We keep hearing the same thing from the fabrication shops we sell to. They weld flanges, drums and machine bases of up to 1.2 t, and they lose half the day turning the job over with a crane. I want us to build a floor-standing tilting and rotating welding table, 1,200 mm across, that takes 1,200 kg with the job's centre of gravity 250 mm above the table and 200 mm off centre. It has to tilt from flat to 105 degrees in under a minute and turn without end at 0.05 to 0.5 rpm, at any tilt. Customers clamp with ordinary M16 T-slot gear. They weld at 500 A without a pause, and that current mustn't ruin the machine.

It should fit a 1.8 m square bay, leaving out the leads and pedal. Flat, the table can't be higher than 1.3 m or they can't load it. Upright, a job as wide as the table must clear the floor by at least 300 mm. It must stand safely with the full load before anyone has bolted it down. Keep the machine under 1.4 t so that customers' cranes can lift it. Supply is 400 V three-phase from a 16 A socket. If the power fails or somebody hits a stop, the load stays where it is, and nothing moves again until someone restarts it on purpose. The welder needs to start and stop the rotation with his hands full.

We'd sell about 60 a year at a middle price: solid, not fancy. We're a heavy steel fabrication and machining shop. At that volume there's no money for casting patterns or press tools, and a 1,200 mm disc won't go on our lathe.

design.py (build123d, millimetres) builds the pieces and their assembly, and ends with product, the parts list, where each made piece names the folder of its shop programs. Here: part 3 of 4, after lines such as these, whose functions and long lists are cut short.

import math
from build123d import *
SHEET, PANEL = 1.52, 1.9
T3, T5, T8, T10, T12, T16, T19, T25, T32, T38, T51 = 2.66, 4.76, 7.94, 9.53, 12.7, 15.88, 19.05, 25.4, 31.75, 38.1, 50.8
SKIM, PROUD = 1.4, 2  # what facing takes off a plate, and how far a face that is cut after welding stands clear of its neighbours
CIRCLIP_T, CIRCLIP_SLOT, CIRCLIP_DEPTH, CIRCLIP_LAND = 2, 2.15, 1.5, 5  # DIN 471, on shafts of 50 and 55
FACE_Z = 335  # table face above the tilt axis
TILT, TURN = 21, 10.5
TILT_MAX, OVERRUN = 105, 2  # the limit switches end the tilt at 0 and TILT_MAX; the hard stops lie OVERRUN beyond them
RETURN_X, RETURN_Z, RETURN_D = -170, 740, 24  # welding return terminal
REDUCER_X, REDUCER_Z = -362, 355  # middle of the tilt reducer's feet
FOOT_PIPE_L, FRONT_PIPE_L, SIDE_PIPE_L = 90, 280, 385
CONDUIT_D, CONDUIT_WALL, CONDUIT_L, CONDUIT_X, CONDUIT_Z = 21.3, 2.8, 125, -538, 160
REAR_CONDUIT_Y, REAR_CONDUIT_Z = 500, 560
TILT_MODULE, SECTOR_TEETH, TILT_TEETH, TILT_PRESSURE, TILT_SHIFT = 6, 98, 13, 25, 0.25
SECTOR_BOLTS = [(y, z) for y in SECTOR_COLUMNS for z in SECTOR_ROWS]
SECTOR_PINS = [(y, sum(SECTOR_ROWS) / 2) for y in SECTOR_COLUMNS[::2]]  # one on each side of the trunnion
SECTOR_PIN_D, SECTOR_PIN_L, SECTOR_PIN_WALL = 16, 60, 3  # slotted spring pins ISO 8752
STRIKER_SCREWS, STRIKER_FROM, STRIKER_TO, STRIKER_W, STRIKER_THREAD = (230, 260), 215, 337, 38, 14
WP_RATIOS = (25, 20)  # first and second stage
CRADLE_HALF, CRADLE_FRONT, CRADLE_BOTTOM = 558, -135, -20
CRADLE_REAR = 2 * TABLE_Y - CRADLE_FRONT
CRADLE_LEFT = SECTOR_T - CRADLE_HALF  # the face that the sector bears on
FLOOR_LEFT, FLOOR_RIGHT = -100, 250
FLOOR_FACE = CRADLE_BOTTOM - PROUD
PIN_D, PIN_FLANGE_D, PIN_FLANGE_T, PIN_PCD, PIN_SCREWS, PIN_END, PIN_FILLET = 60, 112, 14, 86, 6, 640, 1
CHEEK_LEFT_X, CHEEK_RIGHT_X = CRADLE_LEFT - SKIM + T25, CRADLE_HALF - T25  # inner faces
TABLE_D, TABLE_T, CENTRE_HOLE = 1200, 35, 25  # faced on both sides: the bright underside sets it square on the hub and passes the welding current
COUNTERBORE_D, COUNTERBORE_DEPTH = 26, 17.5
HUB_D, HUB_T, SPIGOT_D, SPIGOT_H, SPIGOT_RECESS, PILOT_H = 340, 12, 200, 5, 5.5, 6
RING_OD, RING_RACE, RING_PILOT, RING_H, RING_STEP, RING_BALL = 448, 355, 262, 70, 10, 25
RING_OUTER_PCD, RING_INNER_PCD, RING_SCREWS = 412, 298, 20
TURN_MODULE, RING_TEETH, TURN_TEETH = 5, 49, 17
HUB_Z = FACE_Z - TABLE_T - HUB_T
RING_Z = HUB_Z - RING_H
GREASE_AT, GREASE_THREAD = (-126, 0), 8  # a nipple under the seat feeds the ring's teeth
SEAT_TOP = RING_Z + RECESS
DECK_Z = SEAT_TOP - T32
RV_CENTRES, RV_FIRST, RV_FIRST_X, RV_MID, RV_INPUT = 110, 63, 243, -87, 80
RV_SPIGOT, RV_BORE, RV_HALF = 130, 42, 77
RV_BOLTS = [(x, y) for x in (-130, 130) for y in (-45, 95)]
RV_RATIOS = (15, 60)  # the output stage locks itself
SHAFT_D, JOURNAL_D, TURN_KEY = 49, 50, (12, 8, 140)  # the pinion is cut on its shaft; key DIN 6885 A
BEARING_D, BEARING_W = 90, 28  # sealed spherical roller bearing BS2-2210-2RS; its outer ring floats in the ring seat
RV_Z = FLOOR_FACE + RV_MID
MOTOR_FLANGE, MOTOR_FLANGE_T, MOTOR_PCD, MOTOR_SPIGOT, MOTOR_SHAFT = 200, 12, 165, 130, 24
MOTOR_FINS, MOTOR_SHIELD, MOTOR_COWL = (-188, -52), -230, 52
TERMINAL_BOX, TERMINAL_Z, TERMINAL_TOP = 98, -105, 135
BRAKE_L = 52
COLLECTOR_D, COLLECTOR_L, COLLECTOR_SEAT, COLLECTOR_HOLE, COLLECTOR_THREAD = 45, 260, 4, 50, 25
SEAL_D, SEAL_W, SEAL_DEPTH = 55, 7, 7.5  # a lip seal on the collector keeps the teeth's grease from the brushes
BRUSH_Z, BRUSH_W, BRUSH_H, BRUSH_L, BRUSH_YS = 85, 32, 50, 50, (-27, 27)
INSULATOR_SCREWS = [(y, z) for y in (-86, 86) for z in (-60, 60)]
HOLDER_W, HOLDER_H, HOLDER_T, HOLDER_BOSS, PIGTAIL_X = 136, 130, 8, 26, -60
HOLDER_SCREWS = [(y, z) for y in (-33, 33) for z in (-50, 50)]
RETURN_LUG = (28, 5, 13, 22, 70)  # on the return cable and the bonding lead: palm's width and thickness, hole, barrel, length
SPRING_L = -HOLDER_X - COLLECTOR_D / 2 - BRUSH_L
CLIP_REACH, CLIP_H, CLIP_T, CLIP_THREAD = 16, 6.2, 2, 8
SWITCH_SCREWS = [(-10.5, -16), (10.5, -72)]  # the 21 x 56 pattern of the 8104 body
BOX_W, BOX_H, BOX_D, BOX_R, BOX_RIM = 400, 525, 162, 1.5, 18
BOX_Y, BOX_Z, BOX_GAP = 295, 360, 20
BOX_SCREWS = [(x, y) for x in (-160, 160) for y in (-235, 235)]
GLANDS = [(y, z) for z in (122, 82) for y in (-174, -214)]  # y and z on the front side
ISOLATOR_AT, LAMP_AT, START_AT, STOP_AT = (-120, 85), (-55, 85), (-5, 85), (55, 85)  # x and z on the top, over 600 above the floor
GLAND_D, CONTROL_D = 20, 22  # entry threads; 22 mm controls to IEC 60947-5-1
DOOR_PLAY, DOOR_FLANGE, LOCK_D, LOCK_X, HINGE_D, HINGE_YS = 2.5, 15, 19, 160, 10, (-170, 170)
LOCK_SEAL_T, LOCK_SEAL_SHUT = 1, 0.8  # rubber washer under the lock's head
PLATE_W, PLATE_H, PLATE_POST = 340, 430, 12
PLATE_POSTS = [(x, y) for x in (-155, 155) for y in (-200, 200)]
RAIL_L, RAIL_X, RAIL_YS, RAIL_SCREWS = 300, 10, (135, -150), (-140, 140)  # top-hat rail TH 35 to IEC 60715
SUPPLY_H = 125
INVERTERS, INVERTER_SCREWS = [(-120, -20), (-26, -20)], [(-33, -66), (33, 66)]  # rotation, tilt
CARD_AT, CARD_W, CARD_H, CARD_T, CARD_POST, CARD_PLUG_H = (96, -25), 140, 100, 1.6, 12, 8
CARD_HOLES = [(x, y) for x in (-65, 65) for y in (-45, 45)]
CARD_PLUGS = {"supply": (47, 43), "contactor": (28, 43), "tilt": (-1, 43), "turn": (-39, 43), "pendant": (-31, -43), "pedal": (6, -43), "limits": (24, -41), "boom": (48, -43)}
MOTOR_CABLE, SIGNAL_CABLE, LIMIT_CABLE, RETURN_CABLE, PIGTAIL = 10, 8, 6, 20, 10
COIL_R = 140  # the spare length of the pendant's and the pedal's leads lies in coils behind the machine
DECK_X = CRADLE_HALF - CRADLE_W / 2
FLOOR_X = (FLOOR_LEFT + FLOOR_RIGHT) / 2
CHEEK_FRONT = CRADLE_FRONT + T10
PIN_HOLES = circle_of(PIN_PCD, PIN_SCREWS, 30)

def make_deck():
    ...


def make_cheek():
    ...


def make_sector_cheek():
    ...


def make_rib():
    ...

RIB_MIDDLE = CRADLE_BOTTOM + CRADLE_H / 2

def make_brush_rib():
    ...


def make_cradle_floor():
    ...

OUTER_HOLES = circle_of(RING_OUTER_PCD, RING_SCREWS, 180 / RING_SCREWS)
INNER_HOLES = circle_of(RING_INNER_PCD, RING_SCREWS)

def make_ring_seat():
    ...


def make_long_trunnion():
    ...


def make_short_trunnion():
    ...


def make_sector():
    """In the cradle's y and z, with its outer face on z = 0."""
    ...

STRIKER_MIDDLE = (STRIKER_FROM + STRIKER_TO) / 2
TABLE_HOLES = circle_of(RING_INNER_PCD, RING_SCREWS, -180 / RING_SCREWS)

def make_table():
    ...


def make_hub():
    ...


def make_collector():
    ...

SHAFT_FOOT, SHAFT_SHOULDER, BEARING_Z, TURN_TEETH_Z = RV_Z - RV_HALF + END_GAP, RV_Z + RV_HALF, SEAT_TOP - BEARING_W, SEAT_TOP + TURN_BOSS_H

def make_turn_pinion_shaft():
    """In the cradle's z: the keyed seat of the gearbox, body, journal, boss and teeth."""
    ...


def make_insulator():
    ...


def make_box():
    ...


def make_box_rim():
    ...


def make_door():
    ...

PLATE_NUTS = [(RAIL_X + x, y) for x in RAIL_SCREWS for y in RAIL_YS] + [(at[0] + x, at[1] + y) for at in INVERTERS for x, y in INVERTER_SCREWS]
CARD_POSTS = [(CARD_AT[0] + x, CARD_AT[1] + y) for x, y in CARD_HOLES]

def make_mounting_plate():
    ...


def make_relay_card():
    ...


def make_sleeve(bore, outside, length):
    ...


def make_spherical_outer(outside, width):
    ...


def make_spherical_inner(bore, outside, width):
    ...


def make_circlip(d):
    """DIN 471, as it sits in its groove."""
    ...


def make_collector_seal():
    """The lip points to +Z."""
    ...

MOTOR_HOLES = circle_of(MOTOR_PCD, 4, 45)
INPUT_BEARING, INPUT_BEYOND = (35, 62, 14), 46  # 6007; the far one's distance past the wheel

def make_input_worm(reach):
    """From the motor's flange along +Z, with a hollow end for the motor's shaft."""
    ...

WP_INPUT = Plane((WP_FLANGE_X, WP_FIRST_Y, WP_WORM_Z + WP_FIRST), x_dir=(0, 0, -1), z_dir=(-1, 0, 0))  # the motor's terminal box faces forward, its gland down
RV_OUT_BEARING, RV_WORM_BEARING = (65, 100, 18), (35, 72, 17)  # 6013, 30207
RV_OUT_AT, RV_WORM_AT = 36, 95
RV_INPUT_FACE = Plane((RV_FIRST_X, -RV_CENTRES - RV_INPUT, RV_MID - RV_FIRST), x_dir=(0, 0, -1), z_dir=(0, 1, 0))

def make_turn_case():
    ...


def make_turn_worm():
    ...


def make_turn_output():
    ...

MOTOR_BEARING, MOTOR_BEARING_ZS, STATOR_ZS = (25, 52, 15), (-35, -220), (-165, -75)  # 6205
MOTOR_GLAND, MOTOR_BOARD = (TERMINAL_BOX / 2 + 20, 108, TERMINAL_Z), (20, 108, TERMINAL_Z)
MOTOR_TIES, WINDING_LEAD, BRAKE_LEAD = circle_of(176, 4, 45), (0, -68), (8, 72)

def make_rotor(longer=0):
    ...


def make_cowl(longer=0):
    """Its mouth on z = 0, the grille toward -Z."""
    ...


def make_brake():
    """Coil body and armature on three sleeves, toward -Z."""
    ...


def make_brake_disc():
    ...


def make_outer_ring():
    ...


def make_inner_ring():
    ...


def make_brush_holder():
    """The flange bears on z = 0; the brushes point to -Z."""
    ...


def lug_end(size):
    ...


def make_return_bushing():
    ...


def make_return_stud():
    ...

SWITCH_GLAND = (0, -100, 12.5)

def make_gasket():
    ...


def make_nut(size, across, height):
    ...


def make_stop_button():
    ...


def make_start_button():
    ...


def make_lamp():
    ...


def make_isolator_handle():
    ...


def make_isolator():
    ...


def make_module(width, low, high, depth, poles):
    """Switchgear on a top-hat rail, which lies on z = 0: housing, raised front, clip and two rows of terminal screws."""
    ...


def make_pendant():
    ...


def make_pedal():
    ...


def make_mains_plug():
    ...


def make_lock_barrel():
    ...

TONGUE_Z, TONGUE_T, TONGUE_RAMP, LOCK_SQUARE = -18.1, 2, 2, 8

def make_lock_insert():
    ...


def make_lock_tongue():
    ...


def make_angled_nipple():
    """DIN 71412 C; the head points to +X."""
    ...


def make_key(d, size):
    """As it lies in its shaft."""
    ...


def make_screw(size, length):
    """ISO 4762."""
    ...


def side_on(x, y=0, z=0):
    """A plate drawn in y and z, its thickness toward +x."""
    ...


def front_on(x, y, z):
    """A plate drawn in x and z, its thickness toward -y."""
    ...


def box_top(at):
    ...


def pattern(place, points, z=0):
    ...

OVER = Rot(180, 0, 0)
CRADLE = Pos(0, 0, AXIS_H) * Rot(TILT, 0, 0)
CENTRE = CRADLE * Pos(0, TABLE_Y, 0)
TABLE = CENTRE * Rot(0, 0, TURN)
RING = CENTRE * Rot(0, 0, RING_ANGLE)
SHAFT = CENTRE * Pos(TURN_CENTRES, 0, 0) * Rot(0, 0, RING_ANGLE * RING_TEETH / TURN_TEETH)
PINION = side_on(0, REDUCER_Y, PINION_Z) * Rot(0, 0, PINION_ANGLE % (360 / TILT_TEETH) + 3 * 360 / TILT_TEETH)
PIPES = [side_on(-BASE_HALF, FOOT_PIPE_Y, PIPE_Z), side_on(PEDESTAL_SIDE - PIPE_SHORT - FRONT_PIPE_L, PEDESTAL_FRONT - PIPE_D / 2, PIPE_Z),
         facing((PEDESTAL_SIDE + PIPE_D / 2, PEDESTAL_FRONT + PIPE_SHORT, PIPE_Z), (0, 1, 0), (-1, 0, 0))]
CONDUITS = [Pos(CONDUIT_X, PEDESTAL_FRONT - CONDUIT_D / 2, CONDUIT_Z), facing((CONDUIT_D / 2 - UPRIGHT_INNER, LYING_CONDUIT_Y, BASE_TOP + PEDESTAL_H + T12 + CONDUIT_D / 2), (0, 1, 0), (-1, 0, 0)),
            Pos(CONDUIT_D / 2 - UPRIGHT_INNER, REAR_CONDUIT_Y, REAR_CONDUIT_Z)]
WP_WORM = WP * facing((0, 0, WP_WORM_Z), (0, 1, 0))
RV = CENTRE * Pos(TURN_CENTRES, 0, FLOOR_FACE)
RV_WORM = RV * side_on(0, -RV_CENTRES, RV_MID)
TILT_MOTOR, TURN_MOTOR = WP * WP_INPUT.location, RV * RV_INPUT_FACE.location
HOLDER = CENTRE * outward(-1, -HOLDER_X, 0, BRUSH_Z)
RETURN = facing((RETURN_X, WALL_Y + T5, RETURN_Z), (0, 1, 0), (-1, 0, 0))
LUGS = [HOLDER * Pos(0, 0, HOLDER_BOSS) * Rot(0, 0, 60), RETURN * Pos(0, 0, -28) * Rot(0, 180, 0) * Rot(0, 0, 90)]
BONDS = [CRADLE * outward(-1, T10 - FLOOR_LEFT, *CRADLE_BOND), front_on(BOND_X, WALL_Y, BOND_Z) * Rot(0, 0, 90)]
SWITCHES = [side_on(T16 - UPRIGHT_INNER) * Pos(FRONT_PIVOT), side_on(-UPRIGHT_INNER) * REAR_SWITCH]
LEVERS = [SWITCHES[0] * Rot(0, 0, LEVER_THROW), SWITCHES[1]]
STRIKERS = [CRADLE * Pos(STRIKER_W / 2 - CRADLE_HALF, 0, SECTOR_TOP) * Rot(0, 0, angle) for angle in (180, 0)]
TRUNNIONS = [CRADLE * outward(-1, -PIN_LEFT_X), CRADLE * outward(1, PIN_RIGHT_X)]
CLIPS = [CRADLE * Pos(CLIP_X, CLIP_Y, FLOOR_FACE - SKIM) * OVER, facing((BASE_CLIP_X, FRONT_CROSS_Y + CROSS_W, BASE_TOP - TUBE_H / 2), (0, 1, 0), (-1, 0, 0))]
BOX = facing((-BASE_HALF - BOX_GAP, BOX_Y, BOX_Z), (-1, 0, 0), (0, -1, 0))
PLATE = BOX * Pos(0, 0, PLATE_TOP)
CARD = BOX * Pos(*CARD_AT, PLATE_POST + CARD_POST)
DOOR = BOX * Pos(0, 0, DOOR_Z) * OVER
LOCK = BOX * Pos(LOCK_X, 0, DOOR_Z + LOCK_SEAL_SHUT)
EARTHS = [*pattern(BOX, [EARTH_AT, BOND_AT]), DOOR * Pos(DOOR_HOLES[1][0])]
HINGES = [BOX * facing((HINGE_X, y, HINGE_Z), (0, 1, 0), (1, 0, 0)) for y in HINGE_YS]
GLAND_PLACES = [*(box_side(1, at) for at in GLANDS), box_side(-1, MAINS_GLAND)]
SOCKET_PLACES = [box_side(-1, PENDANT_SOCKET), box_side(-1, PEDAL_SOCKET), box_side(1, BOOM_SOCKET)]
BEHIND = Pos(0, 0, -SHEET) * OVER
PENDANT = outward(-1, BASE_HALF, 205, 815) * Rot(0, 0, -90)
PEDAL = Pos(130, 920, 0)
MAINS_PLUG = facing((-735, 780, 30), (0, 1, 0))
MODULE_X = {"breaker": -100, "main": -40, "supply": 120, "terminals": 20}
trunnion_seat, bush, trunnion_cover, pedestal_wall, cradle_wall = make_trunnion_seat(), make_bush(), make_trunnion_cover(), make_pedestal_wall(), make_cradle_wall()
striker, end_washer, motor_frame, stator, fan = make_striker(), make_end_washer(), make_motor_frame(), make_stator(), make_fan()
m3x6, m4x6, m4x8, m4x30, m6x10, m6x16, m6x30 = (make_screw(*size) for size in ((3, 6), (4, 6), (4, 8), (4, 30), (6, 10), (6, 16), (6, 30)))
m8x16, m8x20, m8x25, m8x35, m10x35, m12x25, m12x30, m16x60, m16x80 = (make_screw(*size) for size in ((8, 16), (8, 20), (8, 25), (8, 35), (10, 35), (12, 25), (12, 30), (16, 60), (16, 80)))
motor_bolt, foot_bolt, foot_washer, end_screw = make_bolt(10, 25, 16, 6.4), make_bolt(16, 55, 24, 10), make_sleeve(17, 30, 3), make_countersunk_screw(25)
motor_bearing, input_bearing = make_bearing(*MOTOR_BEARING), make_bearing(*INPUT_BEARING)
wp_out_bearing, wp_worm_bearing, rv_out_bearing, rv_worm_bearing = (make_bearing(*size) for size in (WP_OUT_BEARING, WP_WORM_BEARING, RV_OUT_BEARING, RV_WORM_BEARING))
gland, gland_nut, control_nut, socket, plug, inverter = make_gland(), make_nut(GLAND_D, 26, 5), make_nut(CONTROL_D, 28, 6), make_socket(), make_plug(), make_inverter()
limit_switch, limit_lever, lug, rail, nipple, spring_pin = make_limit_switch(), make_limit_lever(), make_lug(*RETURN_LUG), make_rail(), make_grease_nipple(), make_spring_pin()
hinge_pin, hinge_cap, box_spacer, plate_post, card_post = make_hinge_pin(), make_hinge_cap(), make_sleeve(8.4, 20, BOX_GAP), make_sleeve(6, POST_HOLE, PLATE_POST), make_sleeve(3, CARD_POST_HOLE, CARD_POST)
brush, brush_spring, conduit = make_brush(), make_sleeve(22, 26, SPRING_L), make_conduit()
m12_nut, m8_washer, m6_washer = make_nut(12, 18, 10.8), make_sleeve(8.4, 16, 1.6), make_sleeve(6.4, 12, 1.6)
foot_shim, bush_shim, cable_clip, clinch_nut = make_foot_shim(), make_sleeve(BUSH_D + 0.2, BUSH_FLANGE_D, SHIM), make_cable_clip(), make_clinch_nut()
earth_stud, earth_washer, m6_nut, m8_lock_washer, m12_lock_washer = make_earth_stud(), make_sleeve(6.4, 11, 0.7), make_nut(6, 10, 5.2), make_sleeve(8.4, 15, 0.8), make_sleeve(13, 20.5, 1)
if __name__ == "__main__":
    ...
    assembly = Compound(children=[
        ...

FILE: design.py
        TILT_MOTOR * Pos(0, 0, MOTOR_SHIELD) * make_brake(),  # Tilt brake-1
        TILT_MOTOR * Pos(0, 0, MOTOR_SHIELD) * make_brake_disc(),  # Tilt brake disc-1
        TILT_MOTOR * Pos(0, 0, MOTOR_SHIELD - BRAKE_L - 34) * fan,  # Tilt fan-1
        TILT_MOTOR * Pos(0, 0, MOTOR_SHIELD) * make_cowl(BRAKE_L),  # Tilt cowl-1
        *[at * OVER * motor_bolt for place in (TILT_MOTOR, TURN_MOTOR) for at in pattern(place, MOTOR_HOLES, -MOTOR_FLANGE_T)],  # Motor bolt
        *[place * limit_switch for place in SWITCHES],  # Limit switch
        *[place * limit_lever for place in LEVERS],  # Limit lever
        *[at * m4x30 for place in SWITCHES for at in pattern(place, SWITCH_SCREWS, 25)],  # Switch screw

        CENTRE * Pos(DECK_X, 0, DECK_Z) * make_deck(),  # Deck-1
        CENTRE * Pos(0, 0, DECK_Z) * make_ring_seat(),  # Ring seat-1
        *[CRADLE * front_on(DECK_X, y, RIB_MIDDLE) * cradle_wall for y in (CHEEK_FRONT, CRADLE_REAR)],  # Cradle wall
        CRADLE * side_on(CRADLE_LEFT - SKIM) * make_sector_cheek(),  # Sector cheek-1
        CRADLE * side_on(CHEEK_RIGHT_X) * make_cheek(),  # Cheek-1
        CENTRE * side_on(FLOOR_LEFT - T10, 0, RIB_MIDDLE) * make_brush_rib(),  # Brush rib-1
        CENTRE * side_on(FLOOR_RIGHT, 0, RIB_MIDDLE) * make_rib(),  # Rib-1
        CENTRE * Pos(FLOOR_X, 0, FLOOR_FACE - SKIM) * make_cradle_floor(),  # Cradle floor-1
        TRUNNIONS[0] * make_long_trunnion(),  # Long trunnion-1
        TRUNNIONS[1] * make_short_trunnion(),  # Short trunnion-1
        *[at * OVER * m10x35 for place in TRUNNIONS for at in pattern(place, PIN_HOLES, -PIN_FLANGE_T)],  # Trunnion screw
        CRADLE * side_on(-CRADLE_HALF) * make_sector(),  # Sector-1
        *[at * m16x60 for at in pattern(CRADLE * side_on(CHEEK_LEFT_X), SECTOR_BOLTS)],  # Sector screw
        *[at * spring_pin for at in pattern(CRADLE * side_on(CHEEK_LEFT_X - SECTOR_PIN_L), SECTOR_PINS)],  # Sector pin
        *[place * Pos(0, STRIKER_MIDDLE, 0) * striker for place in STRIKERS],  # Striker
        *[place * Pos(0, y, T10) * m8x20 for place in STRIKERS for y in STRIKER_SCREWS],  # Striker screw

        RV * make_turn_case(),  # Turn reducer case-1
        TURN_MOTOR * make_input_worm(RV_INPUT),  # Turn input worm-1
        RV_WORM * make_turn_worm(),  # Turn second worm-1
        SHAFT * Pos(0, 0, RV_Z) * make_turn_output(),  # Turn output wheel-1
        *[TURN_MOTOR * Pos(0, 0, z) * input_bearing for z in (14, RV_INPUT + INPUT_BEYOND)],  # Turn input bearing
        *[RV_WORM * Pos(0, 0, z) * rv_worm_bearing for z in (RV_WORM_AT, -RV_WORM_AT - RV_WORM_BEARING[2])],  # Turn worm bearing
        *[RV * Pos(0, 0, RV_MID + z) * rv_out_bearing for z in (RV_OUT_AT, -RV_OUT_AT - RV_OUT_BEARING[2])],  # Turn output bearing
        *[at * OVER * m12x30 for at in pattern(RV, RV_BOLTS, -15)],  # Gearbox screw
        TURN_MOTOR * motor_frame,  # Turn motor frame-1
        TURN_MOTOR * stator,  # Turn stator-1
        TURN_MOTOR * make_rotor(BRAKE_L),  # Turn rotor-1
        *[TURN_MOTOR * Pos(0, 0, z) * motor_bearing for z in MOTOR_BEARING_ZS],  # Turn motor bearing
        TURN_MOTOR * Pos(0, 0, MOTOR_SHIELD) * make_brake(),  # Turn brake-1
        TURN_MOTOR * Pos(0, 0, MOTOR_SHIELD) * make_brake_disc(),  # Turn brake disc-1
        TURN_MOTOR * Pos(0, 0, MOTOR_SHIELD - BRAKE_L - 34) * fan,  # Turn fan-1
        TURN_MOTOR * Pos(0, 0, MOTOR_SHIELD) * make_cowl(BRAKE_L),  # Turn cowl-1
        SHAFT * make_turn_pinion_shaft(),  # Turn pinion shaft-1
        SHAFT * Pos(0, 0, RV_Z) * make_key(RV_BORE, TURN_KEY),  # Turn key-1
        SHAFT * Pos(0, 0, BEARING_Z) * make_spherical_outer(BEARING_D, BEARING_W),  # Shaft bearing outer-1
        SHAFT * Pos(0, 0, BEARING_Z) * make_spherical_inner(JOURNAL_D, BEARING_D, BEARING_W),  # Shaft bearing inner-1
        SHAFT * Pos(0, 0, BEARING_Z - CIRCLIP_T) * make_circlip(JOURNAL_D),  # Shaft circlip-1
        CENTRE * Pos(0, 0, SEAT_TOP - SEAL_DEPTH) * make_collector_seal(),  # Collector seal-1
        CENTRE * Pos(*GREASE_AT, DECK_Z) * Rot(0, 180, 0) * make_angled_nipple(),  # Gear nipple-1
        CENTRE * Pos(0, 0, RING_Z) * make_outer_ring(),  # Slewing ring outer-1
        RING * Pos(0, 0, RING_Z) * make_inner_ring(),  # Slewing ring inner-1
        *[at * m16x80 for at in pattern(CENTRE, OUTER_HOLES, HUB_Z - RING_STEP)],  # Ring screw
        RING * Pos(0, 0, HUB_Z) * make_hub(),  # Hub-1
        RING * Pos(0, 0, HUB_Z - PILOT_H + COLLECTOR_SEAT) * make_collector(),  # Collector-1
        RING * Pos(0, 0, HUB_Z + HUB_T + SPIGOT_H) * make_screw(12, 40),  # Collector screw-1
        TABLE * Pos(0, 0, FACE_Z - TABLE_T) * make_table(),  # Table-1
        *[at * m16x60 for at in pattern(TABLE, TABLE_HOLES, FACE_Z - COUNTERBORE_DEPTH)],  # Table screw

        HOLDER * Pos(0, 0, -T12) * make_insulator(),  # Insulator-1
        *[at * m8_washer for at in pattern(HOLDER, INSULATOR_SCREWS)],  # Insulator washer
        *[at * m8x25 for at in pattern(HOLDER, INSULATOR_SCREWS, 1.6)],  # Insulator screw
        HOLDER * make_brush_holder(),  # Brush holder-1
        *[HOLDER * Pos(0, y, -SPRING_L) * brush for y in BRUSH_YS],  # Brush
        *[HOLDER * Pos(0, y, -SPRING_L) * brush_spring for y in BRUSH_YS],  # Brush spring
        *[at * m6x30 for at in pattern(HOLDER, HOLDER_SCREWS, HOLDER_T)],  # Holder screw
        *[at * OVER * m6_washer for at in pattern(HOLDER, HOLDER_SCREWS, -T12)],  # Holder washer
        *[at * OVER * m6_nut for at in pattern(HOLDER, HOLDER_SCREWS, -T12 - 1.6)],  # Holder nut
        *[place * lug for place in LUGS],  # Cable lug
        LUGS[0] * Pos(0, 0, RETURN_LUG[1]) * make_screw(12, 20),  # Lug screw-1
        RETURN * make_return_bushing(),  # Return bushing-1
        RETURN * make_return_stud(),  # Return stud-1
        RETURN * Pos(0, 0, -T5) * OVER * make_nut(RETURN_D, 36, 10),  # Return bushing nut-1
        *[place * m12_nut for place in (LUGS[1] * Pos(0, 0, RETURN_LUG[1]), RETURN * Pos(0, 0, 24))],  # Return nut
        *[place * lug for place in BONDS],  # Bond lug
        *[place * Pos(0, 0, RETURN_LUG[1]) * m12_lock_washer for place in BONDS],  # Bond lock washer
        *[place * Pos(0, 0, RETURN_LUG[1] + 1) * m12x25 for place in BONDS],  # Bond screw
        BONDS[1] * Pos(0, 0, -T5) * OVER * m12_nut,  # Bond nut-1
        *[place * cable_clip for place in CLIPS],  # Cable clip
        *[place * Pos(CLIP_REACH, 0, CLIP_T) * m4x8 for place in CLIPS],  # Clip screw

        BOX * make_box(),  # Control box-1
        BOX * Pos(0, 0, BOX_D - SHEET) * make_box_rim(),  # Box rim-1
        *[at * box_spacer for at in pattern(BOX, BOX_SCREWS, -BOX_GAP)],  # Box spacer
        *[at * m8_lock_washer for at in pattern(BOX, BOX_SCREWS, SHEET)],  # Box lock washer
        *[at * m8x35 for at in pattern(BOX, BOX_SCREWS, SHEET + 0.8)],  # Box screw
        DOOR * make_door(),  # Door-1
        DOOR * Pos(0, 0, SHEET) * make_gasket(),  # Door gasket-1
        *[place * hinge_pin for place in HINGES],  # Hinge pin
        *[place * hinge_cap for place in HINGES],  # Hinge cap
        LOCK * make_lock_barrel(),  # Lock barrel-1
        LOCK * make_lock_insert(),  # Lock insert-1
        LOCK * Rot(0, 0, 90) * make_lock_tongue(),  # Lock tongue-1
        LOCK * Pos(0, 0, TONGUE_Z) * OVER * m6x10,  # Tongue screw-1
        LOCK * Pos(0, 0, -LOCK_SEAL_SHUT) * make_sleeve(LOCK_D, 25, LOCK_SEAL_T),  # Lock seal-1
        LOCK * Pos(0, 0, -LOCK_SEAL_SHUT) * BEHIND * make_nut(LOCK_D, 22, 4),  # Lock nut-1
        *[place * gland for place in GLAND_PLACES],  # Gland
        *[place * BEHIND * gland_nut for place in GLAND_PLACES + SOCKET_PLACES],  # Lock ring
        *[place * socket for place in SOCKET_PLACES[:2]],  # Socket
        SOCKET_PLACES[2] * socket,  # Boom socket-1
        *[place * plug for place in SOCKET_PLACES[:2]],  # Plug
        box_top(STOP_AT) * make_stop_button(),  # Emergency stop-1
        box_top(START_AT) * make_start_button(),  # Start button-1
        box_top(LAMP_AT) * make_lamp(),  # Power lamp-1
        *[box_top(at) * BEHIND * control_nut for at in (STOP_AT, START_AT, LAMP_AT)],  # Control nut
        box_top(ISOLATOR_AT) * make_isolator_handle(),  # Isolator handle-1
        box_top(ISOLATOR_AT) * Pos(0, 0, -SHEET) * make_isolator(),  # Isolator-1
        *[place * earth_stud for place in EARTHS],  # Earth stud
        *[place * Pos(0, 0, SHEET) * earth_washer for place in EARTHS],  # Earth lock washer
        *[place * Pos(0, 0, SHEET + 0.7) * m6_nut for place in EARTHS],  # Earth nut
        *[at * plate_post for at in pattern(BOX, PLATE_POSTS)],  # Plate post
        BOX * Pos(0, 0, PLATE_POST) * make_mounting_plate(),  # Mounting plate-1

        *[at * OVER * clinch_nut for at in pattern(BOX, PLATE_NUTS, PLATE_POST)],  # Plate nut
        *[at * m6x10 for at in pattern(PLATE, PLATE_POSTS)],  # Plate screw
        *[PLATE * Pos(RAIL_X, y, 0) * rail for y in RAIL_YS],  # DIN rail
        *[at * m4x6 for at in pattern(PLATE, PLATE_NUTS[:4], 1)],  # Rail screw
        PLATE * Pos(MODULE_X["breaker"], RAIL_YS[0], 0) * make_module(54, -40, 40, 75, 3),  # Circuit breaker-1
        PLATE * Pos(MODULE_X["main"], RAIL_YS[0], 0) * make_module(45, -40, 40, 92, 4),  # Main contactor-1
        PLATE * Pos(MODULE_X["supply"], RAIL_YS[0], 0) * make_module(40, -SUPPLY_H / 2, SUPPLY_H / 2, 113, 4),  # Power supply-1
        PLATE * Pos(MODULE_X["terminals"], RAIL_YS[1], 0) * make_module(160, -24, 24, 50, 26),  # Terminal row-1
        *[at * inverter for at in pattern(PLATE, INVERTERS)],  # Inverter
        *[at * m4x8 for at in pattern(PLATE, PLATE_NUTS[4:], 4)],  # Inverter screw
        *[at * card_post for at in pattern(BOX, CARD_POSTS, PLATE_POST)],  # Card post
        CARD * make_relay_card(),  # Relay card-1
        *[at * m3x6 for at in pattern(CARD, CARD_HOLES, CARD_T)],  # Card screw
        PENDANT * make_pendant(),  # Pendant-1
        PEDAL * make_pedal(),  # Pedal-1
        MAINS_PLUG * make_mains_plug(),  # Mains plug-1
    ])

    BLUE, BLACK, GREEN, SILVER, CREAM = "#0b70b3 paint", "#3b3c44 paint", "#7f9440 paint", "#b5b2aa paint", "#ebe0c6 paint"
    WP_NAME = "cast-iron double worm gear reducer WPEDKA 80-135, 500:1, 1400 N m, hollow output 60, IEC 90 B5 input, oil ISO VG 320"
    RV_NAME = "aluminium double worm gearbox NMRV 063/110, 15 x 60 = 900:1, self-locking, 1100 N m, hollow output 42, IEC 90 B5 input"
    TILT_MOTOR_NAME = "IEC brake motor 90S B5, 1.1 kW, 1420 rpm, 400 V 2.7 A, with spring-applied brake 16 N m 24 V 30 W"
    TURN_MOTOR_NAME = "IEC brake motor 90S B5, 1.1 kW, 1420 rpm, 400 V 2.7 A, square aluminium frame, with spring-applied brake 16 N m 24 V 30 W"
    RING_NAME = "four-point ball slewing ring bearing 013.25.355, inner teeth module 5 x 49, sealed"
    BEARING_NAME = "sealed spherical roller bearing BS2-2210-2RS, 50 x 90 x 28, greased for life, C0 108 kN"
    PINION_BEARING_NAME = "sealed spherical roller bearing BS2-2211-2RS, 55 x 100 x 31, greased for life, C0 127 kN"
    BRUSH_NAME = "welding earth brush set 500 A: two copper-graphite brushes 32 x 50 with 50 mm2 pigtails, brass holder, two springs 40 N"
    RETURN_NAME = "insulated feed-through terminal M12, 500 A"
    LIMIT_NAME = "roller lever limit switch TZ-8104, spring return, 1 NC + 1 NO, 5 A 250 V, IP65"
    LOCK_NAME, HINGE_NAME = "quarter-turn cam lock 19 x 16 with slotted insert", "weld-on bullet hinge 10 x 50"
    ISOLATOR_NAME = "main switch 3-pole 25 A 690 V, lockable, 22 mm centre fixing"

    def made(name, material, finish):
        return {name: {"folder": name.lower().replace(" ", "_"), "material": material, "finish": finish}}

    def bought(name, sold_as, material, finish, grams, threads=()):
        return {name: {"bought": sold_as, "material": material, "finish": finish, "grams": grams, **({"threads": list(threads)} if threads else {})}}

    def thread(male, d, pitch, start, end, place=Location()):
        return {"male": male, "d": d, "pitch": pitch, "from": point(place, start), "to": point(place, end)}

    def point(place, at=(0, 0, 0)):
        return [round(v, 3) for v in (place * Pos(at)).position]

    def way(place, along=(0, 0, 1)):
        return [round(v, 6) for v in ((place * Pos(along)).position - place.position).normalized()]

    def copies(name, count, first=1):
        return [f"{name}-{k}" for k in range(first, first + count)]

    def ones(*names):
        return [f"{name}-1" for name in names]

    def put(names, direction=None, travel=0):
        return {"put": [names] if isinstance(names, str) else names, **({"from": direction, "travel": travel} if direction else {})}

    def lead(names, *moves):
        """A step whose way has several moves (direction, distance), from its place outward."""
        return {**put(names), "path": [[round(v * distance, 3) for v in direction] for direction, distance in moves]}

    def motor_bolts(motor, first):
        return [lead(f"Motor bolt-{k}", (way(motor, NZ), 27), (way(motor, (x, y, 0)), 150)) for k, (x, y) in enumerate(MOTOR_HOLES, first)]

    def welds(name, *others):
        return [[name, other, "weld"] for other in others]

    def hinge(name, on, place, at=(0, 0, 0), along=(0, 0, 1), **more):
        return {"name": name, "type": "hinge", "on": on, "moves": more.pop("moves", name), "at": point(place, at), "axis": way(place, along), **more}

    def run(body, place, *stations):
        """Points of a cable on one body: (point, direction) in the frame of place."""
        return [[body, point(place, at), way(place, along)] for at, along in stations]

    def cable(d, finish, *runs):
        return {"d": d, "finish": finish, "through": [station for stations in runs for station in stations]}

    def loom(d, finish, *stations):
        return cable(d, finish, run("frame", BOX, *stations))

    def through(place, length, at=(0, 0)):
        """A cable's way through a pipe, at an offset from its axis."""
        return run("frame", place, ((*at, 0), Z), ((*at, length), Z))

    def coil(centre, first, quarters, hand):
        """A lead that lies in a coil on the floor, from an angle on, counter-clockwise (1) or clockwise (-1)."""
        places = [Pos(*centre, SIGNAL_CABLE * (2 + k) / 4) * Rot(0, 0, first + 90 * hand * k) for k in range(quarters + 1)]
        return [station for place in places for station in run("frame", place, ((COIL_R, 0, 0), (0, hand, 0)))]

    def card_plug(name):
        return (CARD_AT[0] + CARD_PLUGS[name][0], CARD_AT[1] + CARD_PLUGS[name][1], PLATE_POST + CARD_POST + CARD_T + CARD_PLUG_H)

    WORLD = Location()
    X, Y, Z, NX, NY, NZ = [1, 0, 0], [0, 1, 0], [0, 0, 1], [-1, 0, 0], [0, -1, 0], [0, 0, -1]
    UP, DOWN, FORWARD, BACK = way(CRADLE), way(CRADLE, NZ), way(CRADLE, NY), way(CRADLE, Y)
    motor_taps = lambda plane: [thread(False, 10, 1.5, (x, y, 0), (x, y, MOTOR_FLANGE_T), plane.location) for x, y in MOTOR_HOLES]
    axial = lambda male, d, pitch, start, end: [thread(male, d, pitch, (0, 0, start), (0, 0, end))]

    def drive_pieces(axis, gearbox, motor, finish, material, grams, plane):
        return {
            **bought(f"{axis} reducer case", gearbox, material, finish, grams[0], motor_taps(plane)),
            **bought(f"{axis} input worm", gearbox, "steel", "steel", grams[1]),
            **bought(f"{axis} second worm", gearbox, "steel", "steel", grams[2]),
            **bought(f"{axis} output wheel", gearbox, "steel and tin bronze", "bronze", grams[3]),
            **bought(f"{axis} input bearing", gearbox, "bearing steel", "steel", 150),
            **bought(f"{axis} worm bearing", gearbox, "bearing steel", "steel", 380),
            **bought(f"{axis} output bearing", gearbox, "bearing steel", "steel", 480),
            **bought(f"{axis} motor frame", motor, "aluminium", SILVER, 3900),
            **bought(f"{axis} stator", motor, "electrical steel and copper", "copper", 5400),
            **bought(f"{axis} rotor", motor, "steel", "steel", 3700),
            **bought(f"{axis} motor bearing", motor, "bearing steel", "steel", 130),
            **bought(f"{axis} fan", motor, "PP", "white plastic", 70),
            **bought(f"{axis} cowl", motor, "mild steel", "#38352f paint", 380),
        }

    def gearbox_parts(axis):
        return ones(f"{axis} reducer case", f"{axis} input worm", f"{axis} second worm", f"{axis} output wheel") + [c for kind in ("input", "worm", "output") for c in copies(f"{axis} {kind} bearing", 2)]

    def motor_parts(axis):
        return ones(f"{axis} motor frame", f"{axis} stator", f"{axis} rotor", f"{axis} fan", f"{axis} cowl") + copies(f"{axis} motor bearing", 2)

    def upright_steps(k, inner, outer, side, seats):
        out = [side, 0, 0]
        return [put(inner, Z, 50), put(f"Front strap-{k}", out, 90), put(f"Top strap-{k}", out, 90), put(f"Rear strap-{k}", out, 90), put(outer, out, 50), put(seats, out, 100),
                put(copies("Hook", 2, 2 * k - 1), out, 50)]

    def upright_welds(k, inner, outer):
        return [join for part in ("Front strap", "Top strap", "Rear strap", "Trunnion seat", "Leg") for join in welds(f"{part}-{k}", inner, outer)] + welds(outer, *copies("Hook", 2, 2 * k - 1))

    standard = {
        "ISO4762 M3x6": ["Card screw"], "ISO4762 M4x6": ["Rail screw"], "ISO4762 M4x8": ["Inverter screw", "Clip screw"], "ISO4762 M4x30": ["Switch screw"],
        "ISO4762 M6x10": ["Plate screw", "Tongue screw", "Guard screw"], "ISO4762 M6x16": ["Cover screw"], "ISO4762 M6x30": ["Holder screw"], "ISO7089 M6": ["Holder washer"],
        "ISO4762 M8x16": ["Keeper screw"], "ISO4762 M8x20": ["Striker screw"], "ISO4762 M8x25": ["Insulator screw"], "ISO4762 M8x35": ["Box screw"], "ISO7089 M8": ["Insulator washer"],
        "ISO4762 M10x35": ["Trunnion screw"], "ISO4762 M12x20": ["Lug screw"], "ISO4762 M12x25": ["Bond screw"], "ISO4762 M12x30": ["Gearbox screw"], "ISO4762 M12x40": ["Collector screw"],
        "ISO4762 M16x60": ["Sector screw", "Table screw"], "ISO4762 M16x80": ["Ring screw"], "ISO4017 M10x25": ["Motor bolt"], "ISO4017 M16x55": ["Foot bolt"], "ISO7089 M16": ["Foot washer"],
        "ISO10642 M10x25": ["End screw"], "ISO4032 M12": ["Return nut", "Bond nut"], "ISO4032 M6": ["Earth nut", "Holder nut"],
        "STUD M6x20": ["Earth stud"], "STANDOFF M6x12": ["Plate post"], "STANDOFF M3x12": ["Card post"], "CLINCH M4": ["Plate nut"],
    }
    frame_plates = ["Foot pad", "Leg", "Nose plate", "End cap", "Cross member", "Stringer", "Box side", "Switch side", "Upright side", "Front strap", "Top strap", "Rear strap", "Hook", "Rear wall",
                    "Pedestal wall", "Pedestal side", "Pedestal top", "Reducer bed", "Switch pad", "Conduit", "Foot pipe", "Front pipe", "Side pipe", "Trunnion cover", "Pinion guard", "Stop keeper"]
    cradle_plates = ["Deck", "Ring seat", "Cradle wall", "Sector cheek", "Cheek", "Brush rib", "Rib", "Cradle floor", "Striker"]
    modules = ones("Circuit breaker", "Main contactor", "Power supply")
    TILT_RATIO, TURN_RATIO = SECTOR_TEETH / TILT_TEETH, RING_TEETH / TURN_TEETH
    tilt_range = [-OVERRUN - TILT, TILT_MAX + OVERRUN - TILT]
    top_row, low_row, front_side, rear_side = RAIL_YS[0] + 40, RAIL_YS[0] - 40, BOX_W / 2, -BOX_W / 2
    row_top, row_foot, supply_top, supply_foot = RAIL_YS[1] + 24, RAIL_YS[1] - 24, RAIL_YS[0] + SUPPLY_H / 2, RAIL_YS[0] - SUPPLY_H / 2
    through_clip = [((0, y, CLIP_H), Y) for y in (-8, 8)]
    back_through_clip = [(at, NY) for at, _ in through_clip[::-1]]

    inverter_top, inverter_foot = INVERTERS[0][1] + 58, INVERTERS[0][1] - 58
    under_top = BOX_H / 2 - 47  # where the buttons' contact blocks end

    def box_lead(k, start, loop, lane):
        """A machine cable from its start in the box through a front gland, round its loop and through the pipe at the upright's foot."""
        inside = run("frame", BOX, *start, ((front_side - 12, *GLANDS[k]), X), ((front_side + 27, *GLANDS[k]), X))
        return inside + run("frame", WORLD, *loop) + through(PIPES[0], FOOT_PIPE_L, lane)

    def round_pedestal(level, forward):
        return through(PIPES[1], FRONT_PIPE_L, (-forward, level)) + through(PIPES[2], SIDE_PIPE_L, (0, level))

    product = {
        "name": "Tilting welding positioner, 1.2 t",
        "yearly": 60,
        "pieces": {
            **{k: v for name in frame_plates for k, v in made(name, "mild steel S235", BLUE).items()},
            **{k: v for name in cradle_plates for k, v in made(name, "mild steel S235", BLACK).items()},
            **made("Trunnion seat", "structural steel S355", BLUE),
            **made("Pinion seat", "structural steel S355", BLUE),
            **made("Stop seat", "structural steel S355", BLUE),
            **made("Stop pin", "steel C45", "blackened steel"),
            **made("Bush", "phosphor bronze", "bronze"),
            **made("Long trunnion", "alloy steel 42CrMo4", "steel"),
            **made("Short trunnion", "alloy steel 42CrMo4", "steel"),
            **made("Sector", "alloy steel 42CrMo4", "#45443f paint"),
            **made("Tilt pinion shaft", "alloy steel 42CrMo4", "steel"),
            **made("Turn pinion shaft", "alloy steel 42CrMo4", "steel"),
            **made("End washer", "steel C45", "blackened steel"),
            **made("Hub", "steel C45", "steel"),
            **made("Table", "structural steel S355", "#b3923c oiled steel"),  # amber rust-preventive oil, wiped off before welding
            **made("Collector", "brass C360", "brass"),
            **made("Insulator", "phenolic laminate", "brown plastic"),
            **made("Control box", "steel DC01", CREAM),
            **made("Box rim", "steel DC01", CREAM),
            **made("Door", "steel DC01", CREAM),
            **made("Mounting plate", "galvanised steel DX51D", "zinc steel"),
            **made("Relay card", "FR4", "green plastic"),
            **{name: {"bought": size} for size, names in standard.items() for name in names},
            **drive_pieces("Tilt", WP_NAME, TILT_MOTOR_NAME, GREEN, "cast iron", (62000, 1200, 5800, 15000), WP_INPUT),
            **drive_pieces("Turn", RV_NAME, TURN_MOTOR_NAME, SILVER, "aluminium", (21000, 800, 4000, 9500), RV_INPUT_FACE),
            **bought("Tilt brake", TILT_MOTOR_NAME, "steel", "zinc steel", 2340),
            **bought("Tilt brake disc", TILT_MOTOR_NAME, "aluminium with linings", "black plastic", 255),
            **bought("Turn brake", TURN_MOTOR_NAME, "steel", "zinc steel", 2340),
            **bought("Turn brake disc", TURN_MOTOR_NAME, "aluminium with linings", "black plastic", 255),
            **bought("Slewing ring outer", RING_NAME, "alloy steel 42CrMo4", "blackened steel", 22500),
            **bought("Slewing ring inner", RING_NAME, "alloy steel 42CrMo4", "steel", 22500, [thread(False, 16, 2, (x, y, RING_H), (x, y, RING_STEP)) for x, y in INNER_HOLES]),
            **bought("Shaft bearing outer", BEARING_NAME, "bearing steel", "steel", 270),
            **bought("Shaft bearing inner", BEARING_NAME, "bearing steel", "steel", 430),
            **bought("Pinion bearing outer", PINION_BEARING_NAME, "bearing steel", "steel", 370),
            **bought("Pinion bearing inner", PINION_BEARING_NAME, "bearing steel", "steel", 630),
            **bought("Shaft circlip", "shaft circlip DIN 471 50 x 2, groove 47 x 2.15", "spring steel", "blackened steel", 10),
            **bought("Pinion circlip", "shaft circlip DIN 471 55 x 2, groove 52 x 2.15", "spring steel", "blackened steel", 11),
            **bought("Collector seal", "rotary shaft seal 45 x 55 x 7, type A, FKM", "rubber FKM", "brown rubber", 10),
            **bought("Bush shim", "shim ring DIN 988 70 x 90 x 2", "steel", "steel", 39),
            **bought("Foot shim", "slotted machinery shim 50 x 50 x 2", "stainless steel", "steel", 31),
            **bought("Tilt key", "parallel key DIN 6885 A 18x11x140", "steel C45", "steel", 212),
            **bought("Turn key", "parallel key DIN 6885 A 12x8x140", "steel C45", "steel", 103),
            **bought("Sector pin", "slotted spring pin ISO 8752 16 x 60, heavy duty, 171 kN", "spring steel", "blackened steel", 54),
            **bought("Grease nipple", "grease nipple M6, DIN 71412 A", "steel", "zinc steel", 3, axial(True, 6, 1, -4.5, 0)),
            **bought("Gear nipple", "90 degree angled grease fitting, DIN 71412 C, thread M6 x 1", "steel", "zinc steel", 8, axial(True, 6, 1, -5.5, 0)),
            **bought("Limit switch", LIMIT_NAME, "zinc", "#9a8f86 paint", 120),
            **bought("Limit lever", LIMIT_NAME, "steel", "zinc steel", 25),
            **bought("Brush holder", BRUSH_NAME, "brass", "brass", 2100, axial(False, 12, 1.75, HOLDER_BOSS, 5)),
            **bought("Brush", BRUSH_NAME, "copper graphite", "#4a3a33 plastic", 420),
            **bought("Brush spring", BRUSH_NAME, "stainless steel", "steel", 14),
            **bought("Cable lug", "tinned copper cable lug 120 mm2, M12", "copper", "copper", 95),
            **bought("Bond lug", "tinned copper cable lug 120 mm2, M12", "copper", "copper", 95),
            **bought("Bond lock washer", "toothed lock washer DIN 6798 A 13", "spring steel", "zinc steel", 1.5),
            **bought("Return bushing", RETURN_NAME, "PA6-GF30", "red plastic", 45, axial(True, RETURN_D, 1.5, -20, 0)),
            **bought("Return stud", RETURN_NAME, "brass", "brass", 120, axial(True, 12, 1.75, -48, -28) + axial(True, 12, 1.75, 24, 48)),
            **bought("Return bushing nut", "nylon lock nut M24 x 1.5", "PA6", "black plastic", 8, axial(False, RETURN_D, 1.5, 0, 10)),
            **bought("Cable clip", "P-clip for a 10 mm cable, M4", "steel", "zinc steel", 7),
            **bought("Earth lock washer", "toothed lock washer DIN 6798 A 6.4", "spring steel", "zinc steel", 0.4),
            **bought("Box lock washer", "toothed lock washer DIN 6798 A 8.4", "spring steel", "zinc steel", 0.8),
            **bought("Door gasket", "self-adhesive closed-cell EPDM foam strip 10 x 4", "foam", "black rubber", 12),
            **bought("Box spacer", "steel spacer sleeve 8.4 x 20 x 20", "steel", "zinc steel", 40),
            **bought("Hinge pin", HINGE_NAME, "mild steel S235", CREAM, 18),
            **bought("Hinge cap", HINGE_NAME, "mild steel S235", CREAM, 11),
            **bought("Lock barrel", LOCK_NAME, "zinc", "chrome", 20, axial(True, LOCK_D, 1, -16, 0)),
            **bought("Lock insert", LOCK_NAME, "zinc", "chrome", 12, axial(False, 6, 1, TONGUE_Z + 0.1, -6)),
            **bought("Lock tongue", "cranked cam tongue 33 with an 8 square and 2 mm lead-in wings", "steel", "zinc steel", 14),
            **bought("Lock seal", "flat sealing washer 19 x 25 x 1", "rubber EPDM", "black rubber", 0.3),
            **bought("Lock nut", "panel nut M19 x 1", "steel", "zinc steel", 4, axial(False, LOCK_D, 1, 0, 4)),
            **bought("Gland", "polyamide cable gland M20 x 1.5 for 6 to 12 mm cable, 24 across flats", "PA6", "white plastic", 12, axial(True, GLAND_D, 1.5, -9, 0)),
            **bought("Lock ring", "nylon lock nut M20 x 1.5", "PA6", "white plastic", 2, axial(False, GLAND_D, 1.5, 0, 5)),
            **bought("Socket", "circular panel socket, 14-pin, keyed, 5 A", "zinc", "#4a3f3a paint", 30, axial(True, GLAND_D, 1.5, -16, 0) + axial(True, 26, 1, 3, 14)),
            **bought("Boom socket", "circular panel socket, 4-pin, keyed, 5 A", "zinc", "#4a3f3a paint", 30, axial(True, GLAND_D, 1.5, -16, 0)),
            **bought("Plug", "circular cable plug with coupling ring, 14-pin, keyed, 5 A", "zinc", "nickel", 45, axial(False, 26, 1, 6, 14)),
            **bought("Emergency stop", "emergency stop button 22 mm, twist release, 2 NC, 6 A", "PA6", "red plastic", 56, axial(True, CONTROL_D, 1.5, -14, 0)),
            **bought("Start button", "push button 22 mm, flush, momentary, 1 NO, 6 A", "PA6", "white plastic", 35, axial(True, CONTROL_D, 1.5, -14, 0)),
            **bought("Power lamp", "panel indicator lamp 22 mm, LED, 24 V 0.5 W", "PC", "green plastic", 20, axial(True, CONTROL_D, 1.5, -14, 0)),
            **bought("Control nut", "nylon lock nut M22 x 1.5", "PA6", "black plastic", 4, axial(False, CONTROL_D, 1.5, 0, 6)),
            **bought("Isolator handle", ISOLATOR_NAME, "PA6", "red plastic", 60, axial(True, CONTROL_D, 1.5, -14, 0)),
            **bought("Isolator", ISOLATOR_NAME, "PA6", "grey plastic", 150, axial(False, CONTROL_D, 1.5, 0, -14)),
            **bought("DIN rail", "top-hat rail TH 35 x 7.5, 300 long", "steel", "zinc steel", 100),
            **bought("Circuit breaker", "circuit breaker 3-pole C10, 400 V 10 A", "PA6", "white plastic", 360),
            **bought("Main contactor", "contactor 3-pole 25 A 400 V with 1 NO auxiliary contact, coil 24 V DC 5 W", "PA6", "dark grey plastic", 530),
            **bought("Power supply", "DIN rail power supply 400 V to 24 V DC 5 A 120 W", "aluminium", "aluminium", 650),
            **bought("Terminal row", "row of 26 screw terminals 4 mm2, 32 A, with earth terminals", "PA6", "grey plastic", 260),
            **bought("Inverter", "vector frequency inverter (motor driver) 400 V, 1.5 kW, 4 A, 6 A peak, with torque limit, motor protection and brake relay", "ABS and aluminium", "black plastic", 1300),
            **bought("Pendant", "pendant control station 24 V with speed display, 10 k potentiometer, direction selector, run, halt and two tilt buttons, emergency stop 2 NC and 120 N magnet back", "ABS", "yellow plastic", 600),
            **bought("Pedal", "foot switch, momentary, 10 A 250 V, with guard", "steel", "green paint", 900),
            **bought("Mains plug", "mains plug IEC 60309, 5-pin, 400 V 16 A", "PA6", "red plastic", 170),
        },
        "bodies": {
            "frame": ["Leg-1"],
            "cradle": ones("Deck", "Ring seat", "Sector cheek", "Cheek", "Brush rib", "Rib", "Cradle floor", "Long trunnion", "Short trunnion", "Sector", "Turn reducer case", "Turn motor frame", "Turn stator",
                           "Turn cowl", "Turn brake", "Shaft bearing outer", "Slewing ring outer", "Collector seal", "Gear nipple", "Insulator", "Brush holder", "Cable lug", "Lug screw", "Cable clip", "Clip screw",
                           "Bond lug", "Bond lock washer", "Bond screw")
            + [c for name, count in (("Cradle wall", 2), ("Trunnion screw", 12), ("Sector screw", 6), ("Sector pin", 2), ("Striker", 2), ("Striker screw", 4), ("Turn input bearing", 2), ("Turn worm bearing", 2),
                                     ("Turn output bearing", 2), ("Gearbox screw", 4), ("Turn motor bearing", 2), ("Ring screw", RING_SCREWS), ("Insulator washer", 4), ("Insulator screw", 4),
                                     ("Brush", 2), ("Brush spring", 2), ("Holder screw", 4), ("Holder washer", 4), ("Holder nut", 4))
               for c in copies(name, count)] + copies("Motor bolt", 4, 5),
            "table": ones("Table", "Hub", "Slewing ring inner", "Collector", "Collector screw") + copies("Table screw", RING_SCREWS),
            "tilt pinion": ones("Tilt output wheel", "Tilt pinion shaft", "Tilt key", "Pinion bearing inner", "Pinion circlip", "End washer", "End screw"),
            "tilt worm": ["Tilt second worm-1"],
            "tilt rotor": ones("Tilt rotor", "Tilt input worm", "Tilt brake disc", "Tilt fan"),
            "turn pinion": ones("Turn output wheel", "Turn pinion shaft", "Turn key", "Shaft bearing inner", "Shaft circlip") + ["End washer-2", "End screw-2"],
            "turn worm": ["Turn second worm-1"],
            "turn rotor": ones("Turn rotor", "Turn input worm", "Turn brake disc", "Turn fan"),
            "door": ones("Door", "Door gasket", "Lock seal", "Lock barrel", "Lock nut") + copies("Hinge cap", 2) + ["Earth stud-3", "Earth lock washer-3", "Earth nut-3"],
            "door lock": ones("Lock insert", "Lock tongue", "Tongue screw"),
            "front limit": ["Limit lever-1"],
            "rear limit": ["Limit lever-2"],
        },
        # The welds are MAG; the box's rim and hinges are welded by TIG.
        # All screws of the drives, the cradle and the table are set with thread locker, which has no join of its own here
        "joins": [
            *[join for k in (1, 2) for join in welds(f"Leg-{k}", *copies("Foot pad", 3, 3 * k - 2), f"Nose plate-{k}", f"End cap-{k}", *copies("Cross member", 2))],
            *welds("Stringer-1", *copies("Cross member", 2)),
            *upright_welds(1, "Switch side-1", "Box side-1"), *upright_welds(2, "Upright side-1", "Upright side-2"),
            *[join for seat in ones("Pinion seat", "Stop seat") for join in welds(seat, "Switch side-1", "Box side-1")],
            *welds("Rear wall-1", "Switch side-1", "Upright side-1", "Cross member-2"),
            *[join for k in (1, 2) for join in welds(f"Pedestal wall-{k}", f"Cross member-{k}", "Switch side-1", "Pedestal side-1", "Pedestal top-1")],
            *welds("Pedestal side-1", "Stringer-1", "Pedestal top-1"), *welds("Pedestal top-1", "Reducer bed-1", "Switch side-1"),
            *welds("Switch side-1", "Switch pad-1", *copies("Conduit", 2, 2)), *welds("Pedestal wall-1", "Conduit-1", "Front pipe-1"), *welds("Leg-1", "Foot pipe-1"), *welds("Pedestal side-1", "Side pipe-1"),
            *welds("Deck-1", "Ring seat-1", "Sector cheek-1", "Cheek-1", "Brush rib-1", "Rib-1", *copies("Cradle wall", 2)),
            *[join for k in (1, 2) for join in welds(f"Cradle wall-{k}", "Sector cheek-1", "Cheek-1", "Brush rib-1", "Rib-1", "Cradle floor-1")],
            *welds("Cradle floor-1", "Brush rib-1", "Rib-1"),
            *welds("Control box-1", "Box rim-1", *copies("Hinge pin", 2)), *welds("Door-1", *copies("Hinge cap", 2)),
            *[[f"Bush-{k}", f"Trunnion seat-{k}", "press"] for k in (1, 2)], ["Collector seal-1", "Ring seat-1", "press"],
            *[[pin, plate, "press"] for pin in copies("Sector pin", 2) for plate in ones("Sector", "Sector cheek")],
            ["Pinion bearing inner-1", "Tilt pinion shaft-1", "press"], ["Shaft bearing inner-1", "Turn pinion shaft-1", "press"],
            ["Pinion circlip-1", "Tilt pinion shaft-1", "snap"], ["Shaft circlip-1", "Turn pinion shaft-1", "snap"],
            *[[post, "Control box-1", "press"] for post in copies("Plate post", 4) + copies("Earth stud", 2)], ["Earth stud-3", "Door-1", "press"],
            *[[post, "Mounting plate-1", "press"] for post in copies("Card post", 4) + copies("Plate nut", len(PLATE_NUTS))],
            ["Door gasket-1", "Door-1", "glue"],
            *[[module, "DIN rail-1", "snap"] for module in modules], ["Terminal row-1", "DIN rail-2", "snap"],
            ["Pendant-1", "Box side-1", "magnet"],
        ],
        "joints": [
            hinge("tilt", "frame", CRADLE, along=X, moves="cradle", range=tilt_range),
            hinge("turn", "cradle", CENTRE, (0, 0, RING_Z + RING_H / 2), moves="table"),
            hinge("tilt pinion", "frame", PINION, (0, 0, REDUCER_X)),
            hinge("tilt worm", "frame", WP_WORM),
            hinge("tilt rotor", "frame", TILT_MOTOR),
            hinge("turn pinion", "cradle", SHAFT, (0, 0, RV_Z)),
            hinge("turn worm", "cradle", RV_WORM),
            hinge("turn rotor", "cradle", TURN_MOTOR),
            hinge("door", "frame", HINGES[0], along=NZ, range=[0, 200], holds_by="hand"),
            hinge("door lock", "door", LOCK, range=[-90, 0], holds_by=["Lock insert-1", "Lock barrel-1"]),
            hinge("front limit", "frame", SWITCHES[0], (0, 0, 20), NZ, range=[0, 60]),
            hinge("rear limit", "frame", SWITCHES[1], (0, 0, 20), range=[0, 60]),
        ],
        "stops": [{"joint": "tilt", "at": end, "between": ["Sector-1", "Stop pin-1"]} for end in tilt_range],
        "followers": [{"joint": joint, "between": [f"Limit lever-{k}", f"Striker-{k}"], "toward": -1} for k, joint in ((1, "front limit"), (2, "rear limit"))],
        "couples": [
            {"follows": "tilt pinion", "drive": "tilt", "ratio": -TILT_RATIO, "between": ["Tilt pinion shaft-1", "Sector-1"]},
            {"follows": "tilt worm", "drive": "tilt pinion", "ratio": WP_RATIOS[1], "between": ["Tilt second worm-1", "Tilt output wheel-1"], "unit": True},
            {"follows": "tilt rotor", "drive": "tilt worm", "ratio": WP_RATIOS[0], "between": ["Tilt input worm-1", "Tilt second worm-1"], "unit": True},
            {"follows": "turn pinion", "drive": "turn", "ratio": TURN_RATIO, "between": ["Turn pinion shaft-1", "Slewing ring inner-1"]},
            {"follows": "turn worm", "drive": "turn pinion", "ratio": RV_RATIOS[1], "between": ["Turn second worm-1", "Turn output wheel-1"], "unit": True},
            {"follows": "turn rotor", "drive": "turn worm", "ratio": RV_RATIOS[0], "between": ["Turn input worm-1", "Turn second worm-1"], "unit": True},
        ],
        # Each motor gives 7.4 N m at 1420 rpm. The reducers are rated 1400 and 1100 N m, and bear half as much again for moments; the open gears, 98:13 and 49:17, pass 96%.
        # The inverters hold the peaks: the tilt's is limited to 120% of its motor's torque (2000 N m at 45% efficiency), the turn's to 60% (1600 N m at 40%); each trips after 1 s at its limit.
        # Each motor has a 16 N m brake; the turn's 60:1 output stage also locks itself.
        "drives": [
            {"joint": "tilt", "by": ["Tilt stator-1", "Tilt rotor-1"], "rated": 10100, "peak": 15000, "speed": 2.26, "brake": True},
            {"joint": "turn", "by": ["Turn stator-1", "Turn rotor-1"], "rated": 3000, "peak": 4500, "speed": 3, "brake": True},
        ],
        "tools": [{"on": "Table-1", "at": point(TABLE, (200, 0, FACE_Z + 250)), "payload_kg": 1200}],  # the work's centre of gravity
        "carries": [{"on": ["Table-1"], "newtons": 11800}],
        # 400 V three-phase in either phase order, 16 A plug, 5.5 A drawn: mains cable, terminal row, isolator, 10 A breaker, main contactor, both inverters.
        #   Tilt motor, 2.7 A: 4 A inverter at a fixed 50 Hz, with 0.3 s ramps; screened cable 4 x 1.5 + 2 x 0.75 mm2, whose pair feeds the brake.
        #   Turn motor, 2.7 A: 4 A inverter; flexible screened cable 4 x 1.5 + 2 x 0.75 mm2, whose pair feeds the brake, and which hangs in a loop between two clips.
        #     The loop enters the cradle's clip from the front, so that it hangs from it without a bend when the table is upright.
        #   Both inverters ignore a run command that is already there when their power comes on.
        # Protective earth: terminal row, box, straps to the frame and the door, inverters, 24 V supply, the fourth core of each motor cable, and a 120 mm2 lead from the frame to the cradle.
        # 24 V DC, 5 A, from the supply behind the breaker: the lamp, and 2.85 A through the box's stop button, the card's 4 A fuse and the pendant's stop button
        # to the start button and the main contactor's holding contact, which feed all controls. The second contacts of both stop buttons lie in the return of the contactor's coil.
        #   Either stop, or a power cut, drops the contactor and closes both brakes; nothing runs again until the start button is pressed and a new command is given.
        #   Tilt, hold-to-run: K1 and K2 feed the inverter's inputs through the normally closed limit switches (2 x 0.75 mm2).
        #   Each brake (1.25 A) opens only while its axis has a command (K1 or K2 for the tilt, K3 for the turn) and its inverter's brake relay reports motor torque.
        #   Turn: K3 runs it from the pedal, the torch boom or K5, which holds itself from the pendant's run button to its halt button; K4 sets the direction.
        #   Pendant (14 x 0.34 mm2, with the display's supply and the inverter's speed output) and pedal have leads of about 5 m, and go with the welder.
        # Welding return, 500 A without a pause: table, hub, collector, two brushes at 16 A/cm2, pigtails, 120 mm2 cable, insulated stud on the rear wall.
        #   The welder's return clamp belongs on that stud; if it is put on the frame, the cradle's lead keeps the current out of the bushes and the motor's earth core.
        # Inside the box each bundle of single wires is drawn as one cable, and its crimped ends are left off
        "cables": [
            cable(MOTOR_CABLE, "black rubber",  # tilt motor and brake
                  box_lead(0, [((-15, inverter_foot, 110), NY), ((10, -140, 118), [0.6, -1, 0.1]), ((90, *GLANDS[0]), X)],
                           [((-800, -7, 134), [-0.2, -0.4, -1]), ((-791, 26, 28), [0.5, 1, -0.2]), ((-753, 70, 57), [0.6, 0.1, 1]), ((-695, 24, 103), [1, -0.6, 0.1])], (6.2, -4.6)),
                  run("frame", WORLD, ((-535, 22, 110), [1, 1, 0.5])), round_pedestal(5.1, 0), run("frame", WORLD, ((-171, 518, 157), [0.3, 0.3, 1]), ((-145, 506, 320), Z), ((-150, 440, 420), [0.1, -1, 0.4])), run("frame", TILT_MOTOR, (MOTOR_GLAND, NX), (MOTOR_BOARD, NX))),
            cable(MOTOR_CABLE, "#6d635c rubber",  # turn motor
                  box_lead(1, [((-105, inverter_foot, 110), NY), ((-80, -160, 118), [0.6, -1, 0.1]), ((30, *GLANDS[1]), X)], [((-766, 9, 110), [0.9, -0.8, -1]), ((-711, -11, 83), [1, 0.1, 0.1])], (-6.2, -4.6)),
                  run("frame", WORLD, ((-532, 15, 103), [0.7, 1, 0])), round_pedestal(-5.1, 6), run("frame", WORLD, ((-175, 495, 92), [0.6, 1, -1]), ((-162, 502, 46), [0, -0.4, -1]), ((-176, 456, 7), [-0.5, -1, -0.1]), ((-205, 360, 6), NY), ((-205, 190, 6), NY), ((-140, 115, 6), X),
                                            ((95, 108, 6), [1, -0.1, 0])), run("frame", CLIPS[1], *through_clip),
                  run("frame", WORLD, ((90, 55, 212), [-0.2, -0.6, 1]), ((86, -35, 357), [0, -0.7, 1]), ((102, -140, 496), [0.2, -0.7, 1])),
                  run("cradle", CRADLE, ((134, -244, -93), [0.4, 0.6, 1])), run("cradle", CLIPS[0], *back_through_clip),
                  run("cradle", CRADLE, ((164, -38, -44), [0, 1, -1]), ((163, -24, -78), NZ), ((160, -32, -241), [0, -0.1, -1]), ((188, -90, -302), [0.5, -1, 0])), run("cradle", TURN_MOTOR, (MOTOR_GLAND, NX), (MOTOR_BOARD, NX))),
            *[cable(5, "white plastic", run(body, motor, ((0, 104, TERMINAL_Z + 16), Z), ((WINDING_LEAD[0], 80, WINDING_LEAD[1]), NY), ((WINDING_LEAD[0], 58, WINDING_LEAD[1]), NY)))  # windings
              for body, motor in (("frame", TILT_MOTOR), ("cradle", TURN_MOTOR))],
            *[cable(3, "green plastic", run(body, motor, ((MOTOR_BOARD[0], 103, TERMINAL_Z), X), ((34, 69, TERMINAL_Z), NY)))  # earth core to the motor's frame
              for body, motor in (("frame", TILT_MOTOR), ("cradle", TURN_MOTOR))],
            *[cable(4, "black plastic", run(body, motor, ((BRAKE_LEAD[0], 80, TERMINAL_Z - 16), NZ), ((*BRAKE_LEAD, TERMINAL_Z - 44), NZ), ((*BRAKE_LEAD, MOTOR_SHIELD - 5), NZ),  # brake coil
                                          ((BRAKE_LEAD[0], 63.5, MOTOR_SHIELD - 30), [0, -1, -1])))
              for body, motor in (("frame", TILT_MOTOR), ("cradle", TURN_MOTOR))],
            cable(LIMIT_CABLE, "black rubber",  # front limit switch
                  box_lead(2, [((80, row_foot, 50), NY), ((112, -203, 70), [1, 0, 0.5])], [((-749, 18, 137), [0.3, -0.4, -1]), ((-703, 3, 100), [1, -0.1, 0])], (-3.7, 4.6)),
                  run("frame", WORLD, ((-530, 23, 123), [0.4, 1, 0.7])), through(CONDUITS[0], CONDUIT_L, (3.6, 0)), run("frame", SWITCHES[0], (SWITCH_GLAND, Y))),
            cable(LIMIT_CABLE, "black rubber",  # rear limit switch
                  box_lead(3, [((42, row_foot, 38), NY), ((90, -222, 68), [1, 0, 0.5])], [((-712, 17, 121), [1, -0.3, -0.4])], (3.7, 4.6)),
                  run("frame", WORLD, ((-539, 19, 122), [0.7, 1, 0.9])), through(CONDUITS[0], CONDUIT_L, (-3.6, 0)), run("frame", WORLD, ((-547, 44, 330), [-0.3, 0.5, 1])), through(CONDUITS[1], CONDUIT_L),
                  run("frame", WORLD, ((-556, 440, 342), Y), ((-555, REAR_CONDUIT_Y, 400), Z)), through(CONDUITS[2], CONDUIT_L), run("frame", WORLD, ((-553, 503, 800), Z)), run("frame", SWITCHES[1], (SWITCH_GLAND, Y))),
            cable(RETURN_CABLE, "black rubber", run("cradle", LUGS[0], (lug_end(RETURN_LUG), NY)), run("cradle", CRADLE, ((-184, -14, -53), [-0.3, -0.2, -1])),  # welding return
                  run("frame", WORLD, ((-134, 279, 610), [0.9, 1, 0.1]), ((-13, 394, 687), [0.6, 1, 0.6]), ((8, 473, 723), [-0.1, 1, 0.3])), run("frame", LUGS[1], (lug_end(RETURN_LUG), Y))),
            *[cable(PIGTAIL, "copper", run("cradle", HOLDER, ((0, y, -SPRING_L), Z), ((0, y, 2 * HOLDER_T), Z), ((PIGTAIL_X / 2, y, 2 * HOLDER_T - PIGTAIL_X / 2), NX), ((PIGTAIL_X, y, 2 * HOLDER_T), NZ)))
              for y in BRUSH_YS],  # brush pigtails
